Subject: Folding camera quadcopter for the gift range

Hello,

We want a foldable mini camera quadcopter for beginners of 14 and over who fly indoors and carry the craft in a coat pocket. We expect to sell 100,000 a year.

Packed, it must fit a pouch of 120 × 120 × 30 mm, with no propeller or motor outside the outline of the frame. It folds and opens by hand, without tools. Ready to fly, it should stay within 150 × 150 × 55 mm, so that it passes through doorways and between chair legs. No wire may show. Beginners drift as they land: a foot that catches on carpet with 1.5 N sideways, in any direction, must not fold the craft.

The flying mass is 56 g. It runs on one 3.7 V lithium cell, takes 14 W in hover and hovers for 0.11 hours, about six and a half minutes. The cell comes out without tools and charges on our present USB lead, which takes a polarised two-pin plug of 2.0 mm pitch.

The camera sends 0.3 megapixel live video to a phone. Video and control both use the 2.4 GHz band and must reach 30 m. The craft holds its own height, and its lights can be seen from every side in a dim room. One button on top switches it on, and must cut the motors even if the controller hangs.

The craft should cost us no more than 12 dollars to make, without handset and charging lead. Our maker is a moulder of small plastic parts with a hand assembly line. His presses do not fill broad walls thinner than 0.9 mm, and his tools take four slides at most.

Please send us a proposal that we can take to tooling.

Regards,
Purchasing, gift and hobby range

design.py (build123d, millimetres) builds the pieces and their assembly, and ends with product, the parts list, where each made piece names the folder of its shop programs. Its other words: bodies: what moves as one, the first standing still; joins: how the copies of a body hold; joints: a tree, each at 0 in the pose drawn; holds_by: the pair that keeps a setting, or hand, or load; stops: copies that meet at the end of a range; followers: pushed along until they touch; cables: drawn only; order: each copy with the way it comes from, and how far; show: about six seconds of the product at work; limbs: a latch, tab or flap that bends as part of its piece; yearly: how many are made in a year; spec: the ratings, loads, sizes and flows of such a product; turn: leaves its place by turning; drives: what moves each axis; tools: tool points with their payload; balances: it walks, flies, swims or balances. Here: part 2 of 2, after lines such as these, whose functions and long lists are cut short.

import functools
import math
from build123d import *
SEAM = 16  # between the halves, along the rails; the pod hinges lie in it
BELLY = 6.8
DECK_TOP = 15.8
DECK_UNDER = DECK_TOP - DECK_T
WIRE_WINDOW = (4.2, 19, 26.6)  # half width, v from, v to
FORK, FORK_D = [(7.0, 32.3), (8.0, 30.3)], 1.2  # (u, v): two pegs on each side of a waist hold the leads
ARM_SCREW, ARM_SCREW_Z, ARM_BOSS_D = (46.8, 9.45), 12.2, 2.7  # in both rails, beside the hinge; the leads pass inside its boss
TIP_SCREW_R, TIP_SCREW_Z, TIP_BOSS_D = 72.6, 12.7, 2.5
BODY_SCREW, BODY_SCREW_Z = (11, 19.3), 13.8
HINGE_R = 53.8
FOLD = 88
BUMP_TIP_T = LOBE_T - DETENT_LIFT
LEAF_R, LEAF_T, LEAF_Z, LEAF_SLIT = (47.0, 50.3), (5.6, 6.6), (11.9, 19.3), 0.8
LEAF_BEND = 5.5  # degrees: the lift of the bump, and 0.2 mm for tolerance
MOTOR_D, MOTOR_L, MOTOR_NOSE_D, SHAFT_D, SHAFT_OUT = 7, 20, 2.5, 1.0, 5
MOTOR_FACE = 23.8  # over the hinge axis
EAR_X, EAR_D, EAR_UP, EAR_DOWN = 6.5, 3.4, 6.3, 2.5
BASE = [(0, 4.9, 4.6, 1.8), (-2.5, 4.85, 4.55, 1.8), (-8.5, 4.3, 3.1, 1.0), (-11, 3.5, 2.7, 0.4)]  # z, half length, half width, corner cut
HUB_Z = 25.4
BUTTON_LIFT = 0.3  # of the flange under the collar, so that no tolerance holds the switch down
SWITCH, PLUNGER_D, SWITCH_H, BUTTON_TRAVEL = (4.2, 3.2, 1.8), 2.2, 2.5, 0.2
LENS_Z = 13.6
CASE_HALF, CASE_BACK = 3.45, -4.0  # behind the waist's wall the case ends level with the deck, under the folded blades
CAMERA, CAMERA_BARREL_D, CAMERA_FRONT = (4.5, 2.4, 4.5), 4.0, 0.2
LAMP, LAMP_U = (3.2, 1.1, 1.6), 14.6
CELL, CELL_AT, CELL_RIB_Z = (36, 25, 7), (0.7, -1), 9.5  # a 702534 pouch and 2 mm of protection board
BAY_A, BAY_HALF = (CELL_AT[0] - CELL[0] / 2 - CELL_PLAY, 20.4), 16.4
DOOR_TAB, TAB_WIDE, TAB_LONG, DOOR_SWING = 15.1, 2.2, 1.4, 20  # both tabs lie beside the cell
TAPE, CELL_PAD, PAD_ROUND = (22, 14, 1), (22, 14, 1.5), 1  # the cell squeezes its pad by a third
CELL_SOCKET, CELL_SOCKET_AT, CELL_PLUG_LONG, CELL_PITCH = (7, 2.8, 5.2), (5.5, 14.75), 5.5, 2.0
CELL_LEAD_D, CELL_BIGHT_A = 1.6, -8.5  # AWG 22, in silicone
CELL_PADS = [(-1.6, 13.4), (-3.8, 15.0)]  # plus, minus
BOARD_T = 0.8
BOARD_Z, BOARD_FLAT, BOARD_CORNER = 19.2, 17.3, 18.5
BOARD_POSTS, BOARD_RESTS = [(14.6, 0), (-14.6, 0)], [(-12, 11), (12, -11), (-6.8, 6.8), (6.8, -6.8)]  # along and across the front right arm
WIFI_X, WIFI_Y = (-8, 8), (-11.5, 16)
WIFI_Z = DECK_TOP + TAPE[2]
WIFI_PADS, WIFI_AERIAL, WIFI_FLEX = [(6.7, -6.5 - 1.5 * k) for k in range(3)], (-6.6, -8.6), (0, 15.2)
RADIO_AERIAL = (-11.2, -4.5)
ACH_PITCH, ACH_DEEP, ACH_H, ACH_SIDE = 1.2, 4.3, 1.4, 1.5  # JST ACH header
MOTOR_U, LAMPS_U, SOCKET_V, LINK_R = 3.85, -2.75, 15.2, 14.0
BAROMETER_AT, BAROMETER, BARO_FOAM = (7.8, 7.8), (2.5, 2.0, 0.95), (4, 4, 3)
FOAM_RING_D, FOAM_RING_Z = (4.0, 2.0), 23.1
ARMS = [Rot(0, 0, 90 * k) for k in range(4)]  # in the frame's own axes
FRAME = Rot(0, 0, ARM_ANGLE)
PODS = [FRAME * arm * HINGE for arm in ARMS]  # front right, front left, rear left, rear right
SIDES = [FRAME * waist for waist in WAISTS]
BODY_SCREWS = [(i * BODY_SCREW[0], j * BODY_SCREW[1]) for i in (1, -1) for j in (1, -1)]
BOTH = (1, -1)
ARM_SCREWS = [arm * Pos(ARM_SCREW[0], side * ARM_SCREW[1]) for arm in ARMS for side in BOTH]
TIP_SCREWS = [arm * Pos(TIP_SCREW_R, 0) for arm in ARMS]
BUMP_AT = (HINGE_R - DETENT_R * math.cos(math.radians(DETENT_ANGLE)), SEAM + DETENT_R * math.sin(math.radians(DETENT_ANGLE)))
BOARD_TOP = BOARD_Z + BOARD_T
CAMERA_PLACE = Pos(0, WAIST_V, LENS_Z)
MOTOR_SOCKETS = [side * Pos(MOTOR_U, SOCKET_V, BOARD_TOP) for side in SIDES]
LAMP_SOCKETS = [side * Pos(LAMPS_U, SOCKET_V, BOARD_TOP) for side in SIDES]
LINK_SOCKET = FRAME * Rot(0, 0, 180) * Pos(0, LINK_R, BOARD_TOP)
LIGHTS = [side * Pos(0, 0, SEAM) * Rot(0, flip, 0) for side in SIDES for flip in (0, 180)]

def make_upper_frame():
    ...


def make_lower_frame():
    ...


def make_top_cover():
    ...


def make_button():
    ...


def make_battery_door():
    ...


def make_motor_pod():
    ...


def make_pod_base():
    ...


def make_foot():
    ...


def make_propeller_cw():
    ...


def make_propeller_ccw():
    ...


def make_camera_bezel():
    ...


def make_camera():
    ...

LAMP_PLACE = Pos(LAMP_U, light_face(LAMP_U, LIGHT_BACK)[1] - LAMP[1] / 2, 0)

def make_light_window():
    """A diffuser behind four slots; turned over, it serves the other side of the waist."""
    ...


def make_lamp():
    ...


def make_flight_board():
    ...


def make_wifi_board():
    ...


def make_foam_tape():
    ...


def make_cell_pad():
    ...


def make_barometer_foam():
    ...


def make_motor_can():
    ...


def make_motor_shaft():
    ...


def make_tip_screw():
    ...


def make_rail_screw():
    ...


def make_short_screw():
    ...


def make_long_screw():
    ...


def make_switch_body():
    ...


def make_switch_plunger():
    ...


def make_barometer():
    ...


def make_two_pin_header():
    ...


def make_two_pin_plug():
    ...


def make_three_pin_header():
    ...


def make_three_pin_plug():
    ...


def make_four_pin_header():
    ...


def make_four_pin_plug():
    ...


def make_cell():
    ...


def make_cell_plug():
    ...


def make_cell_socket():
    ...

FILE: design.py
CELL_PLACE = FRAME * Pos(*CELL_AT, BELLY)
CELL_SOCKET_PLACE = FRAME * Pos(*CELL_SOCKET_AT, CELL_RIB_Z + CELL_SOCKET[2] / 2)
UPWARD = Rot(180, 0, 0)

if __name__ == "__main__":
    pod, base, foot, can, shaft = make_motor_pod(), make_pod_base(), make_foot(), make_motor_can(), make_motor_shaft()
    clockwise, anticlockwise = make_propeller_cw(), make_propeller_ccw()
    window, lamp = make_light_window(), make_lamp()
    tip, short, long, rail = make_tip_screw(), make_short_screw(), make_long_screw(), make_rail_screw()
    header, plug = make_two_pin_header(), make_two_pin_plug()
    lamp_header, lamp_plug = make_four_pin_header(), make_four_pin_plug()
    assembly = Compound(children=[
        FRAME * make_lower_frame(),  # Lower frame-1
        FRAME * make_upper_frame(),  # Upper frame-1
        FRAME * make_top_cover(),  # Top cover-1
        FRAME * make_button(),  # Button-1
        FRAME * make_battery_door(),  # Battery door-1
        *[place * pod for place in PODS],  # Motor pod
        *[place * base for place in PODS],  # Pod base
        *[place * Pos(0, 0, BASE[-1][0]) * foot for place in PODS],  # Foot
        *[place * Pos(0, 0, MOTOR_FACE) * can for place in PODS[1::2]],  # Motor can
        *[place * Pos(0, 0, MOTOR_FACE) * shaft for place in PODS[1::2]],  # Motor shaft
        *[place * Pos(0, 0, MOTOR_FACE) * can for place in PODS[0::2]],  # Anticlockwise motor can
        *[place * Pos(0, 0, MOTOR_FACE) * shaft for place in PODS[0::2]],  # Anticlockwise motor shaft
        *[place * Pos(0, 0, HUB_Z) * anticlockwise for place in PODS[0::2]],  # Anticlockwise propeller
        *[place * Pos(0, 0, HUB_Z) * clockwise for place in PODS[1::2]],  # Clockwise propeller
        CAMERA_PLACE * make_camera_bezel(),  # Camera bezel-1
        CAMERA_PLACE * make_camera(),  # Camera module-1
        *[place * window for place in LIGHTS],  # Light window
        *[place * LAMP_PLACE * lamp for place in LIGHTS],  # Rail LED
        Pos(0, 0, BOARD_Z) * make_flight_board(),  # Flight board-1
        Pos(0, 0, WIFI_Z) * make_wifi_board(),  # WiFi board-1
        Pos(0, 0, BOARD_TOP) * make_switch_body(),  # Switch body-1
        Pos(0, 0, BOARD_TOP) * make_switch_plunger(),  # Switch plunger-1
        *[place * header for place in MOTOR_SOCKETS],  # Two-pin header
        *[place * plug for place in MOTOR_SOCKETS],  # Two-pin plug
        *[place * lamp_header for place in LAMP_SOCKETS],  # Four-pin header
        *[place * lamp_plug for place in LAMP_SOCKETS],  # Four-pin plug
        LINK_SOCKET * make_three_pin_header(),  # Three-pin header-1
        LINK_SOCKET * make_three_pin_plug(),  # Three-pin plug-1
        Pos(*BAROMETER_AT, BOARD_TOP) * make_barometer(),  # Barometer-1
        Pos(*BAROMETER_AT, FOAM_RING_Z - BARO_FOAM[2]) * FRAME * make_barometer_foam(),  # Barometer foam-1
        Pos(0, sum(WIFI_Y) / 2, DECK_TOP) * Rot(0, 0, 90) * make_foam_tape(),  # Foam tape-1
        FRAME * Pos(*CELL_AT, DECK_UNDER - CELL_PAD[2]) * make_cell_pad(),  # Cell pad-1
        CELL_PLACE * make_cell(),  # Cell-1
        CELL_SOCKET_PLACE * make_cell_socket(),  # Cell socket-1
        CELL_SOCKET_PLACE * make_cell_plug(),  # Cell plug-1
        *[FRAME * place * Pos(0, 0, ARM_SCREW_Z) * UPWARD * rail for place in ARM_SCREWS],  # Rail screw
        *[FRAME * place * Pos(0, 0, TIP_SCREW_Z) * UPWARD * tip for place in TIP_SCREWS],  # Tip screw
        *[FRAME * Pos(*at, BOARD_TOP) * short for at in BOARD_POSTS],  # Short screw
        *[place * Pos(x, 0, -EAR_DOWN) * UPWARD * long for place in PODS for x in (EAR_X, -EAR_X)],  # Long screw
        *[FRAME * Pos(*at, BODY_SCREW_Z) * UPWARD * long for at in BODY_SCREWS],  # Long screw
    ])


def point(place, x=0.0, y=0.0, z=0.0):
    return [round(v, 3) for v in (place * Pos(x, y, z)).position]


def way(place, x, y, z):
    return [round(v, 4) for v in ((place * Pos(x, y, z)).position - place.position).normalized()]


def copies(name, first, last):
    return [f"{name}-{n}" for n in range(first, last + 1)]


def lead(diameter, colour, *stations):
    """A wire through stations (body, place, point, direction)."""
    return {"d": diameter, "finish": f"{colour} plastic", "through": [[body, point(place, *at), way(place, *heading)] for body, place, at, heading in stations]}


CORNERS = ["front right", "front left", "rear left", "rear right"]
PROPELLERS = ["Anticlockwise propeller-1", "Clockwise propeller-1", "Anticlockwise propeller-2", "Clockwise propeller-2"]
CANS, SHAFTS = ([f"Anticlockwise motor {part}-1", f"Motor {part}-1", f"Anticlockwise motor {part}-2", f"Motor {part}-2"] for part in ("can", "shaft"))
UP, DOWN = [0, 0, 1], [0, 0, -1]
PLUG_MOUTH, PLUG_Z = 0.7 + ACH_DEEP / 2, 0.8


def in_fork(side, hand, z, heading=1):
    """A lead's station between the two pegs on one side of a waist, on its way to the body (1) or from it (-1)."""
    u, v = (sum(pair) / 2 for pair in zip(*FORK))
    return "frame", side, (hand * u, v, z), (-0.89 * hand * heading, -0.45 * heading, 0)


def motor_leads(k):
    """AWG 28: from the brush cap through the hollow trunnion, inside the screw's boss, through the fork and up through the deck to the plug."""
    arm, side, socket, body = FRAME * ARMS[k], SIDES[k], MOTOR_SOCKETS[k], f"{CORNERS[k]} pod"
    return [lead(0.6, colour,
                 (body, PODS[k], (1.2 * s, -0.6, MOTOR_FACE - MOTOR_L + 0.4), (0, 0, -1)),
                 (body, PODS[k], (0, 4.2, -0.35 * s), (0, 1, 0)),
                 ("frame", arm, (HINGE_R, 6.0, SEAM - 0.35 * s), (0, 1, 0)),
                 ("frame", arm, (51.9, 7.9, 15.8 - 0.35 * s), (-0.97, 0.1, -0.22)),
                 ("frame", arm, (46.4, 7.68, 14.2 - 0.35 * s), (-0.96, 0.25, -0.1)),
                 ("frame", arm, (43.5, 9.3, 13.6 - 0.35 * s), (-0.92, 0.33, -0.2)),
                 ("frame", arm, (36, 12, 12.4 - 0.35 * s), (-0.95, 0.3, -0.05)),
                 in_fork(side, 1, 12.1 - 0.35 * s),
                 ("frame", side, (3.2 + 0.35 * s, 25, 14.6), (-0.1, -0.7, 0.7)),
                 ("frame", side, (3.3 + 0.45 * s, 22.4, 18.8), (0, -0.45, 0.9)),
                 ("frame", socket, (ACH_PITCH / 2 * s, PLUG_MOUTH + 1, PLUG_Z), (0, -1, 0)),
                 ("frame", socket, (ACH_PITCH / 2 * s, PLUG_MOUTH, PLUG_Z), (0, -1, 0)))
            for s, colour in zip(BOTH, ("red", "blue") if k % 2 else ("white", "black"))]


def lamp_leads(k, hand):
    """AWG 30: from one lamp's pads through the fork to two contacts of their own in the waist's plug."""
    side, socket, v = SIDES[k], LAMP_SOCKETS[k], LAMP_PLACE.position.Y
    leads = []
    for s, colour in zip(BOTH, ("red", "black")):
        contact = ACH_PITCH * (hand + s / 2)
        u, z = LAMPS_U + 0.6 + 0.6 * contact, 13.8 - 0.3 * s
        crossing = [("frame", side, (2.6, 29 - 0.3 * s, 14.25), (-0.85, -0.5, 0))] if hand > 0 else []
        leads.append(lead(0.5, colour,
                          ("frame", side, (hand * (LAMP_U + s), v, SEAM - LAMP[2] / 2), (0, 0, -1)),
                          ("frame", side, (hand * (LAMP_U + s - 1.8), v - 0.5, z - 0.2), (-0.95 * hand, -0.3, 0)),
                          in_fork(side, hand, z),
                          *crossing,
                          ("frame", side, (u, 25, 14.9), (0, -0.7, 0.7)),
                          ("frame", side, (u - 0.2, 22.4, 18.8), (0, -0.45, 0.9)),
                          ("frame", socket, (contact, PLUG_MOUTH + 1, PLUG_Z), (0, -1, 0)),
                          ("frame", socket, (contact, PLUG_MOUTH, PLUG_Z), (0, -1, 0))))
    return leads


def cell_leads():
    """From the cell to its plug, and from the socket in a slack bight through the deck's notch to the flight board's pads."""
    end, bend, leads = CELL_SOCKET[0] / 2, 3 * CELL_LEAD_D, []
    high, cell_end, lane = BOARD_Z - CELL_LEAD_D / 2, CELL_AT[0] + CELL[0] / 2, CELL_SOCKET_AT[1]
    for s, colour, (a, b) in zip(BOTH, ("red", "black"), CELL_PADS):
        z = s * CELL_PITCH / 2
        level = CELL_SOCKET_PLACE.position.Z + z
        leads.append(lead(CELL_LEAD_D, colour,
                          ("frame", FRAME, (cell_end + 0.4, 2, level - 1), (0.35, 0.94, 0)),
                          ("frame", FRAME, (cell_end + 1.2, lane - bend, level), (0, 1, 0)),
                          ("frame", CELL_SOCKET_PLACE, (end + CELL_PLUG_LONG, 0, z), (-1, 0, 0))))
        leads.append(lead(CELL_LEAD_D, colour, ("frame", CELL_SOCKET_PLACE, (-end, 0, z), (-1, 0, 0)),
                          ("frame", FRAME, (CELL_BIGHT_A, b, high - 2 * bend), (-1, 0, 0)), ("frame", FRAME, (CELL_BIGHT_A - bend, b, high - bend), UP),
                          ("frame", FRAME, (CELL_BIGHT_A, b, high), (1, 0, 0)), ("frame", FRAME, (a, b, high), (1, 0, 0))))
    return leads


def link_leads():
    """AWG 28: supply, ground and serial line, from the WiFi board round the flight board's edge to their plug."""
    z = WIFI_Z + BOARD_T + 0.3
    return [lead(0.6, colour,
                 ("frame", Pos(), (*at, z), (1, 0, 0)),
                 ("frame", LINK_SOCKET, (ACH_PITCH * (n - 1), PLUG_MOUTH + 1, PLUG_Z - 3.6), (0, 1, 0)),
                 ("frame", LINK_SOCKET, (ACH_PITCH * (n - 1), PLUG_MOUTH + 2.8, PLUG_Z - 1.8), UP),
                 ("frame", LINK_SOCKET, (ACH_PITCH * (n - 1), PLUG_MOUTH + 1, PLUG_Z), (0, -1, 0)),
                 ("frame", LINK_SOCKET, (ACH_PITCH * (n - 1), PLUG_MOUTH, PLUG_Z), (0, -1, 0)))
            for n, (at, colour) in enumerate(zip(WIFI_PADS, ("red", "black", "yellow")))]


def camera_flex_and_aerials():
    """The video's aerial is a thin coaxial lead whose last 31 mm are bare of screen: they lie in the rear right arm's free rail,
    away from cell and boards. The control's aerial, 31 mm of wire, lies inside the cover's wall on the left."""
    z, rear, rail = WIFI_Z + BOARD_T, SIDES[2], FRAME * ARMS[3]
    return [
        lead(0.2, "orange", ("frame", CAMERA_PLACE, (0, CASE_BACK, 0), (0, -1, 0)), ("frame", Pos(), (0, 27, LENS_Z), (0, -1, 0)),
             ("frame", Pos(), (0, 22.8, 15.4), (0, -0.7, 0.7)), ("frame", Pos(), (0, 18.5, z + 0.5), (0, -1, 0)), ("frame", Pos(), (*WIFI_FLEX, z + 0.5), (0, -1, 0))),
        lead(0.64, "grey", ("frame", Pos(), (*WIFI_AERIAL, z + 0.4), (0, -1, 0)), ("frame", rear, (5, 14.5, z + 0.2), (-0.5, 0.85, -0.15)),
             ("frame", rear, (-0.5, 21, DECK_TOP), (-0.45, 0.6, -0.65)), ("frame", rear, (-3.2, 27.3, 12.3), (-0.45, 0.88, -0.1)), in_fork(rear, -1, 12.1, -1),
             ("frame", rail, (36, -12, 12.4), (0.95, 0.3, 0.05)), ("frame", rail, (43.5, -9.5, 13.6), (0.9, 0.38, 0.2)),
             ("frame", rail, (46.4, -7.66, 14.2), (0.96, 0.25, 0.1)), ("frame", rail, (53, -7.8, 14.2), (1, 0.1, 0))),
        lead(0.5, "grey", ("frame", Pos(), (*RADIO_AERIAL, BOARD_TOP + 0.25), (-0.5, -0.5, 0.7)), ("frame", FRAME, (-15, 3.5, BOARD_TOP + 1.8), (-0.8, -0.6, 0)),
             ("frame", FRAME, (-18.6, -5.5, BOARD_TOP + 1.5), (-0.6, -0.8, 0)), ("frame", FRAME, (-21.2, -3.5, BOARD_TOP + 1.5), (0, 1, 0)),
             ("frame", FRAME, (-21.2, 10, BOARD_TOP + 1.5), (0, 1, 0))),
    ]


def leaf_name(k, side):
    return f"{CORNERS[k]} detent {'A' if side > 0 else 'B'}"


def leaf_limb(k, side):
    """The detent's leaf in one rail, which bends outward about its root."""
    (r0, r1), (t0, t1), (root, tip) = LEAF_R, LEAF_T, LEAF_Z
    bend = root + 0.1
    corners = point(ARMS[k], r0 - 0.2, side * (BUMP_TIP_T - 0.1), bend), point(ARMS[k], r1 + 0.2, side * (t1 + 0.2), tip + 0.1)
    return {"name": leaf_name(k, side), "of": "Lower frame-1", "box": [list(map(min, *corners)), list(map(max, *corners))],
            "at": point(FRAME * ARMS[k], BUMP_AT[0], side * (t0 + t1) / 2, bend), "axis": way(FRAME * ARMS[k], -side, 0, 0), "range": [0, LEAF_BEND]}


def pod_steps(k):
    n, up, down = k + 1, way(PODS[k], 0, 0, 1), way(PODS[k], 0, 0, -1)
    return [
        {"group": f"base {n}", "steps": [{"put": [f"Pod base-{n}"]}, {"put": [f"Foot-{n}"], "from": down, "travel": 8}]},
        {"group": f"pod {n}", "steps": [
            {"put": [f"Motor pod-{n}"]},
            {"put": [CANS[k], SHAFTS[k]], "from": down, "travel": 32},
            {"put": [f"@base {n}"], "from": down, "travel": 10},
            {"put": copies("Long screw", 2 * n - 1, 2 * n), "from": down, "travel": 18}]},
        {"put": [f"@pod {n}"], "from": UP, "travel": 25},
    ]


def light_steps(k):
    n = k + 1
    return [
        {"group": f"light {n}", "steps": [{"put": [f"Light window-{n}"]}, {"put": [f"Rail LED-{n}"], "from": way(LIGHTS[k], 0, -1, 0), "travel": 6}]},
        {"put": [f"@light {n}"], "from": UP, "travel": 12},
    ]


BLACK = "#17191c plastic"
MOTOR = "coreless motor 7 x 20, shaft 1, 3.7 V, 48000 rpm"
MOTOR_CW, MOTOR_CCW = f"{MOTOR}, clockwise, red and blue leads", f"{MOTOR}, anticlockwise, white and black leads"
TACT = "tactile switch 4.2 x 3.2 x 2.5, surface mount, 2.5 N, travel 0.2, 50 mA, with return dome"
SOCKET_WAY = sum(WIRE_WINDOW[1:]) / 2 / math.sqrt(2)  # the middle of a window, along and across an arm
HEADERS = [*copies("Two-pin header", 1, 4), *copies("Four-pin header", 1, 4), "Three-pin header-1"]
PLUGS = [name.replace("header", "plug") for name in HEADERS]

product = {
    "name": "GTeng foldable mini camera quadcopter",
    "yearly": 100000,
    "balances": True,
    "pieces": {
        "Lower frame": {"folder": "lower_frame", "material": "ABS", "finish": BLACK},
        "Upper frame": {"folder": "upper_frame", "material": "ABS", "finish": BLACK},
        "Top cover": {"folder": "top_cover", "material": "ABS", "finish": "#1d2124 plastic"},
        "Button": {"folder": "button", "material": "PC", "finish": "#1d2124 paint", "inside": "red plastic"},
        "Battery door": {"folder": "battery_door", "material": "ABS", "finish": BLACK},
        "Motor pod": {"folder": "motor_pod", "material": "ABS", "finish": BLACK},
        "Pod base": {"folder": "pod_base", "material": "ABS", "finish": BLACK},
        "Foot": {"folder": "foot", "material": "silicone", "finish": "#d5d8d2 rubber"},
        "Clockwise propeller": {"folder": "propeller_cw", "material": "PP", "finish": BLACK},
        "Anticlockwise propeller": {"folder": "propeller_ccw", "material": "PP", "finish": BLACK},
        "Camera bezel": {"folder": "camera_bezel", "material": "ABS", "finish": BLACK},
        "Light window": {"folder": "light_window", "material": "PC", "finish": "#a9adff plastic"},
        "Flight board": {"folder": "flight_board", "material": "FR4", "finish": "red"},
        "WiFi board": {"folder": "wifi_board", "material": "FR4", "finish": "green"},
        "Foam tape": {"folder": "foam_tape", "material": "foam", "finish": "dark grey foam"},
        "Cell pad": {"folder": "cell_pad", "material": "foam", "finish": "dark grey foam"},
        "Barometer foam": {"folder": "barometer_foam", "material": "foam", "finish": "black foam"},
        "Motor can": {"bought": MOTOR_CW, "material": "steel, nickel plated", "finish": "nickel", "grams": 3.31},
        "Motor shaft": {"bought": MOTOR_CW, "material": "stainless steel", "finish": "steel", "grams": 0.18},
        "Anticlockwise motor can": {"bought": MOTOR_CCW, "material": "steel, nickel plated", "finish": "nickel", "grams": 3.31},
        "Anticlockwise motor shaft": {"bought": MOTOR_CCW, "material": "stainless steel", "finish": "steel", "grams": 0.18},
        "Camera module": {"bought": "VGA camera module 0.3 MP with JPEG encoder, two-lane serial output, 4.5 x 4.5, 2.8 V, with 10-way flex",
                          "material": "plastic and glass", "finish": "#3a2545 plastic", "grams": 0.2},
        "Rail LED": {"bought": "pre-wired LED 1206, blue, 3 V 20 mA, AWG 30 leads", "material": "epoxy", "finish": "#c8ccff plastic", "grams": 0.02},
        "Switch body": {"bought": TACT, "material": "pa6", "finish": "steel", "grams": 0.06},
        "Switch plunger": {"bought": TACT, "material": "pom", "finish": "black plastic", "grams": 0.01},
        "Barometer": {"bought": "pressure sensor BMP280, LGA 2.5 x 2.0", "material": "steel and laminate", "finish": "steel", "grams": 0.01},
        "Two-pin header": {"bought": "JST ACH header BM02B, 1.2 mm pitch, 2 A", "material": "LCP and brass", "finish": "ivory plastic", "grams": 0.03},
        "Two-pin plug": {"bought": "JST ACH plug ACHR-02V, keyed, 2 A", "material": "PBT and brass", "finish": "white plastic", "grams": 0.02},
        "Three-pin header": {"bought": "JST ACH header BM03B, 1.2 mm pitch, 2 A", "material": "LCP and brass", "finish": "ivory plastic", "grams": 0.04},
        "Three-pin plug": {"bought": "JST ACH plug ACHR-03V, keyed, 2 A", "material": "PBT and brass", "finish": "white plastic", "grams": 0.03},
        "Four-pin header": {"bought": "JST ACH header BM04B, 1.2 mm pitch, 2 A", "material": "LCP and brass", "finish": "ivory plastic", "grams": 0.05},
        "Four-pin plug": {"bought": "JST ACH plug ACHR-04V, keyed, 2 A", "material": "PBT and brass", "finish": "white plastic", "grams": 0.04},
        "Cell": {"bought": "lithium polymer pouch cell 702534, 3.7 V, 450 mAh, 25 C, with protection board and thermistor, 36 long at most, AWG 22 leads", "material": "cell in aluminium foil", "finish": "aluminium", "grams": 11.5},
        "Cell socket": {"bought": "battery socket, 2 pins, 2.0 mm pitch, polarised, 9 A", "material": "PA66 and brass", "finish": "white plastic", "grams": 0.2},
        "Cell plug": {"bought": "battery plug, 2 pins, 2.0 mm pitch, polarised, 9 A", "material": "PA66 and brass", "finish": "white plastic", "grams": 0.2},
        "Tip screw": {"bought": "TAPPING 1.4x3.5"},
        "Rail screw": {"bought": "TAPPING 1.4x7"},
        "Short screw": {"bought": "TAPPING 1.4x4"},
        "Long screw": {"bought": "TAPPING 1.4x6"},
    },
    "bodies": {
        "frame": ["Lower frame-1"],
        "button": ["Button-1"],
        "plunger": ["Switch plunger-1"],
        **{f"{corner} pod": [f"Motor pod-{n}", f"Pod base-{n}", f"Foot-{n}", CANS[n - 1], *copies("Long screw", 2 * n - 1, 2 * n)] for n, corner in enumerate(CORNERS, 1)},
        **{f"{corner} rotor": [SHAFTS[k], PROPELLERS[k]] for k, corner in enumerate(CORNERS)},
    },
    "joins": [
        *[[CANS[n - 1], f"Motor pod-{n}", "press"] for n in range(1, 5)],
        *[[PROPELLERS[k], SHAFTS[k], "press"] for k in range(4)],
        *[[f"Foot-{n}", f"Pod base-{n}", "snap"] for n in range(1, 5)],
        *[[f"Rail LED-{n}", f"Light window-{n}", "glue"] for n in range(1, 9)],
        *[[f"Light window-{n}", "Lower frame-1", "glue"] for n in range(1, 9)],
        *[[name, "Flight board-1", "solder"] for name in [*HEADERS, "Switch body-1", "Barometer-1"]],
        *[[plug_name, header_name, "press"] for plug_name, header_name in zip(PLUGS, HEADERS)],
        ["Cell plug-1", "Cell socket-1", "press"],
        ["Camera module-1", "Camera bezel-1", "glue"],
        ["Battery door-1", "Lower frame-1", "snap"],
        # The foams are self-adhesive; no adhesive touches the barometer.
        ["Foam tape-1", "Upper frame-1", "glue"],
        ["WiFi board-1", "Foam tape-1", "glue"],
        ["Cell pad-1", "Upper frame-1", "glue"],
        ["Barometer foam-1", "Top cover-1", "glue"],
    ],
    "joints": [
        # A pod folds with its propeller across the arm, as drawn.
        *[{"name": f"{corner} fold", "type": "hinge", "on": "frame", "moves": f"{corner} pod", "at": point(PODS[k]), "axis": way(PODS[k], 0, -1, 0),
           "range": [0, FOLD], "holds_by": [f"Motor pod-{k + 1}", "Lower frame-1"]} for k, corner in enumerate(CORNERS)],
        *[{"name": f"{corner} spin", "type": "hinge", "on": f"{corner} pod", "moves": f"{corner} rotor", "at": point(PODS[k], z=MOTOR_FACE),
           "axis": way(PODS[k], 0, 0, 1)} for k, corner in enumerate(CORNERS)],
        {"name": "power", "type": "slide", "on": "frame", "moves": "button", "at": [0, 0, BOARD_TOP + SWITCH_H], "axis": DOWN,
         "range": [-BUTTON_LIFT, BUTTON_TRAVEL], "holds_by": "hand"},
        # The cap lies on the plunger, which the switch's own dome returns.
        {"name": "switch", "type": "slide", "on": "frame", "moves": "plunger", "at": [0, 0, BOARD_TOP + SWITCH_H], "axis": DOWN,
         "range": [0, BUTTON_TRAVEL]},
    ],
    "limbs": [leaf_limb(k, side) for k in range(4) for side in BOTH],
    "followers": [
        *[{"joint": leaf_name(k, side), "between": [leaf_name(k, side), f"Motor pod-{k + 1}"], "toward": -1} for k in range(4) for side in BOTH],
        {"joint": "switch", "between": ["Switch plunger-1", "Button-1"], "toward": -1},
    ],
    "stops": [
        *[{"joint": f"{corner} fold", "at": at, "between": [f"{piece}-{n}", "Lower frame-1"]}
          for n, corner in enumerate(CORNERS, 1) for at, piece in ((0, "Pod base"), (FOLD, "Motor pod"))],
        {"joint": "power", "at": -BUTTON_LIFT, "between": ["Button-1", "Top cover-1"]},
        # The cap stops on the plunger when that bottoms in the switch.
        {"joint": "power", "at": BUTTON_TRAVEL, "between": ["Button-1", "Switch plunger-1"]},
        {"joint": "switch", "at": BUTTON_TRAVEL, "between": ["Switch plunger-1", "Switch body-1"]},
    ],
    # Direct drive. With a 55 mm propeller this winding lifts about 25 g at 3.7 V and 1.4 A; 0.74 N mm an ampere, and about 1 ohm.
    # Hover asks 16 g: 0.7 N mm at 0.95 A and about 24,000 rpm. The peak is at the current limit. The speed is the motor's without a propeller.
    "drives": [{"joint": f"{corner} spin", "by": [CANS[k], SHAFTS[k]], "rated": 0.001, "peak": 0.0014, "speed": 288000, "brake": False}
               for k, corner in enumerate(CORNERS)],
    "tools": [{"on": "Camera module-1", "at": point(CAMERA_PLACE, y=CAMERA_FRONT), "payload_kg": 0}],
    # Rails
    #   VBAT  3.0 to 4.2 V from the cell (rated 11 A), behind its protection board; about 4.2 A in hover, 6.1 A at full throttle, 8.5 A with all motors at their limit.
    #         AWG 22 leads, plug, socket, J1. It feeds only the latch U5, U4 and the main switch Q6. To charge on the kit's USB lead,
    #         the cell is taken out by the latched door, with no tool.
    #   VSW   VBAT behind Q6 (10 milliohms): motors, rail lamps and the WiFi board. Full throttle on a nearly spent cell (3.5 V, 0.1 ohm) leaves 3.0 V.
    #   +3V0  U4 on the flight board, from VBAT while VSW is on, 30 mA: radio controller, sensors and red lamp.
    #   +2V8  step-down converter U2 on the WiFi board, from VSW by the link leads, 290 mA, 540 at most: WiFi radio, its flash and the camera.
    #         It holds down to 2.9 V in, and radio and flash are rated to 2.3 V.
    # Loads and inputs
    #   Motors 1 to 4: 5 A low-side switches Q1 to Q4 with flywheel diodes, 1.4 A each; motor leads, two-pin plugs J2 to J5. No brakes or encoders.
    #         Each has a shunt (R21 to R24). Their pulses start in turn, so that U1 reads each current, holds it under the plug's 2 A,
    #         and stops all four when one stays at that limit for 0.3 s (a blocked rotor).
    #   Rail LEDs, two at each waist: switch Q5 and R5 to R8, 35 mA a pair on a full cell; lamp leads, four-pin plugs J6 to J9.
    #   Camera: JPEG frames of about 25 kB, 20 a second, to U1 on the WiFi board; flex, J2.   WiFi board: serial line to U1 on the flight board; link leads, three-pin plug J10.
    #   Inertial sensor U2, barometer U3 and button SW1 lie on the flight board. SW1 carries under 0.1 mA, and no motor current.
    #   Stop: each press of SW1 flips U5, which opens or closes Q6 without the controller. The controller can only switch it off (Q7).
    #         Q6 closes softly (R19), so that U5 keeps its supply. Once it is open, R14 and R15 drain VSW, and +3V0 goes off with it.
    "cables": [
        *[wire for k in range(4) for wire in motor_leads(k) + lamp_leads(k, 1) + lamp_leads(k, -1)],
        *cell_leads(), *link_leads(), *camera_flex_and_aerials(),
    ],
    "order": [
        {"put": ["Lower frame-1"]},
        *[step for k in range(8) for step in light_steps(k)],
        {"group": "camera", "steps": [{"put": ["Camera bezel-1"]}, {"put": ["Camera module-1"], "from": [0, -1, 0], "travel": 8}]},
        {"put": ["@camera"], "from": UP, "travel": 15},
        *[step for k in range(4) for step in pod_steps(k)],
        # The leads are pressed into the slots beside the screw bosses and into the forks, and tacked there with glue, well under the seam.
        # Their plugs then stand up under the deck's windows.
        {"group": "deck", "steps": [{"put": ["Upper frame-1"]}, {"put": ["Cell pad-1"], "from": DOWN, "travel": 10}]},
        {"put": ["@deck"], "from": UP, "travel": 45},
        {"put": [*copies("Rail screw", 1, 8), *copies("Tip screw", 1, 4)], "from": DOWN, "travel": 15},
        {"put": ["Foam tape-1"], "from": UP, "travel": 12},
        {"put": ["WiFi board-1"], "from": UP, "travel": 12},
        {"group": "controller", "steps": [
            {"put": ["Flight board-1"]},
            {"put": [*HEADERS, "Barometer-1"], "from": UP, "travel": 6},
            {"put": ["Switch body-1", "Switch plunger-1"], "from": UP, "travel": 6}]},
        # The cell's socket is soldered to the controller by its leads on the bench. It goes down through the left window first,
        # its leads are pressed into the deck's notch, and the board follows.
        {"put": ["Cell socket-1"], "path": [point(FRAME, -SOCKET_WAY - CELL_SOCKET_AT[0]), point(FRAME, 0, SOCKET_WAY - CELL_SOCKET_AT[1]), [0, 0, 20]]},
        {"put": ["@controller"], "from": UP, "travel": 15},
        {"put": copies("Short screw", 1, 2), "from": UP, "travel": 12},
        {"put": PLUGS, "from": UP, "travel": 8},
        # The craft is turned over for the lid, so that the button lies in it.
        {"group": "lid", "steps": [{"put": ["Top cover-1"]}, {"put": ["Button-1", "Barometer foam-1"], "from": DOWN, "travel": 15}]},
        {"put": ["@lid"], "from": UP, "travel": 20},
        {"put": copies("Long screw", 9, 12), "from": DOWN, "travel": 18},
        {"put": ["Cell-1"], "from": DOWN, "travel": 15},
        {"put": ["Cell plug-1"], "path": [point(FRAME, 3.7), [0, 0, -15]]},
        {"put": ["Battery door-1"], "turn": {"at": point(FRAME, BAY_A[1], 0, BELLY), "axis": way(FRAME, 0, -1, 0), "angle": DOOR_SWING},
         "path": [point(FRAME * Rot(0, -DOOR_SWING, 0), -2 * TAB_LONG), [0, 0, -15]]},
        *[{"put": [PROPELLERS[k]], "from": way(PODS[k], 0, 0, 1), "travel": 10} for k in range(4)],
    ],
    "show": [
        {"move": {f"{corner} fold": FOLD for corner in CORNERS}, "seconds": 1.2},
        {"move": {f"{corner} fold": 0 for corner in CORNERS}, "seconds": 1.2},
        {"move": {"power": BUTTON_TRAVEL}, "seconds": 0.3},
        {"move": {"power": 0}, "light": True, "seconds": 0.3},
        {"move": {f"{corner} spin": (-1) ** k * 3600 for k, corner in enumerate(CORNERS)}, "seconds": 3.5, "steady": True},
    ],
    # With walls thick enough to mould here, it weighs 63 g: the rotors lift 1.6 times that at 3.7 V, 1.3 times on a half-spent cell,
    # and it hovers about 6 minutes
    "spec": {"size": [None, None, 45], "grams": 56, "volts": 3.7, "watts": 14, "run_hours": 0.11},
}
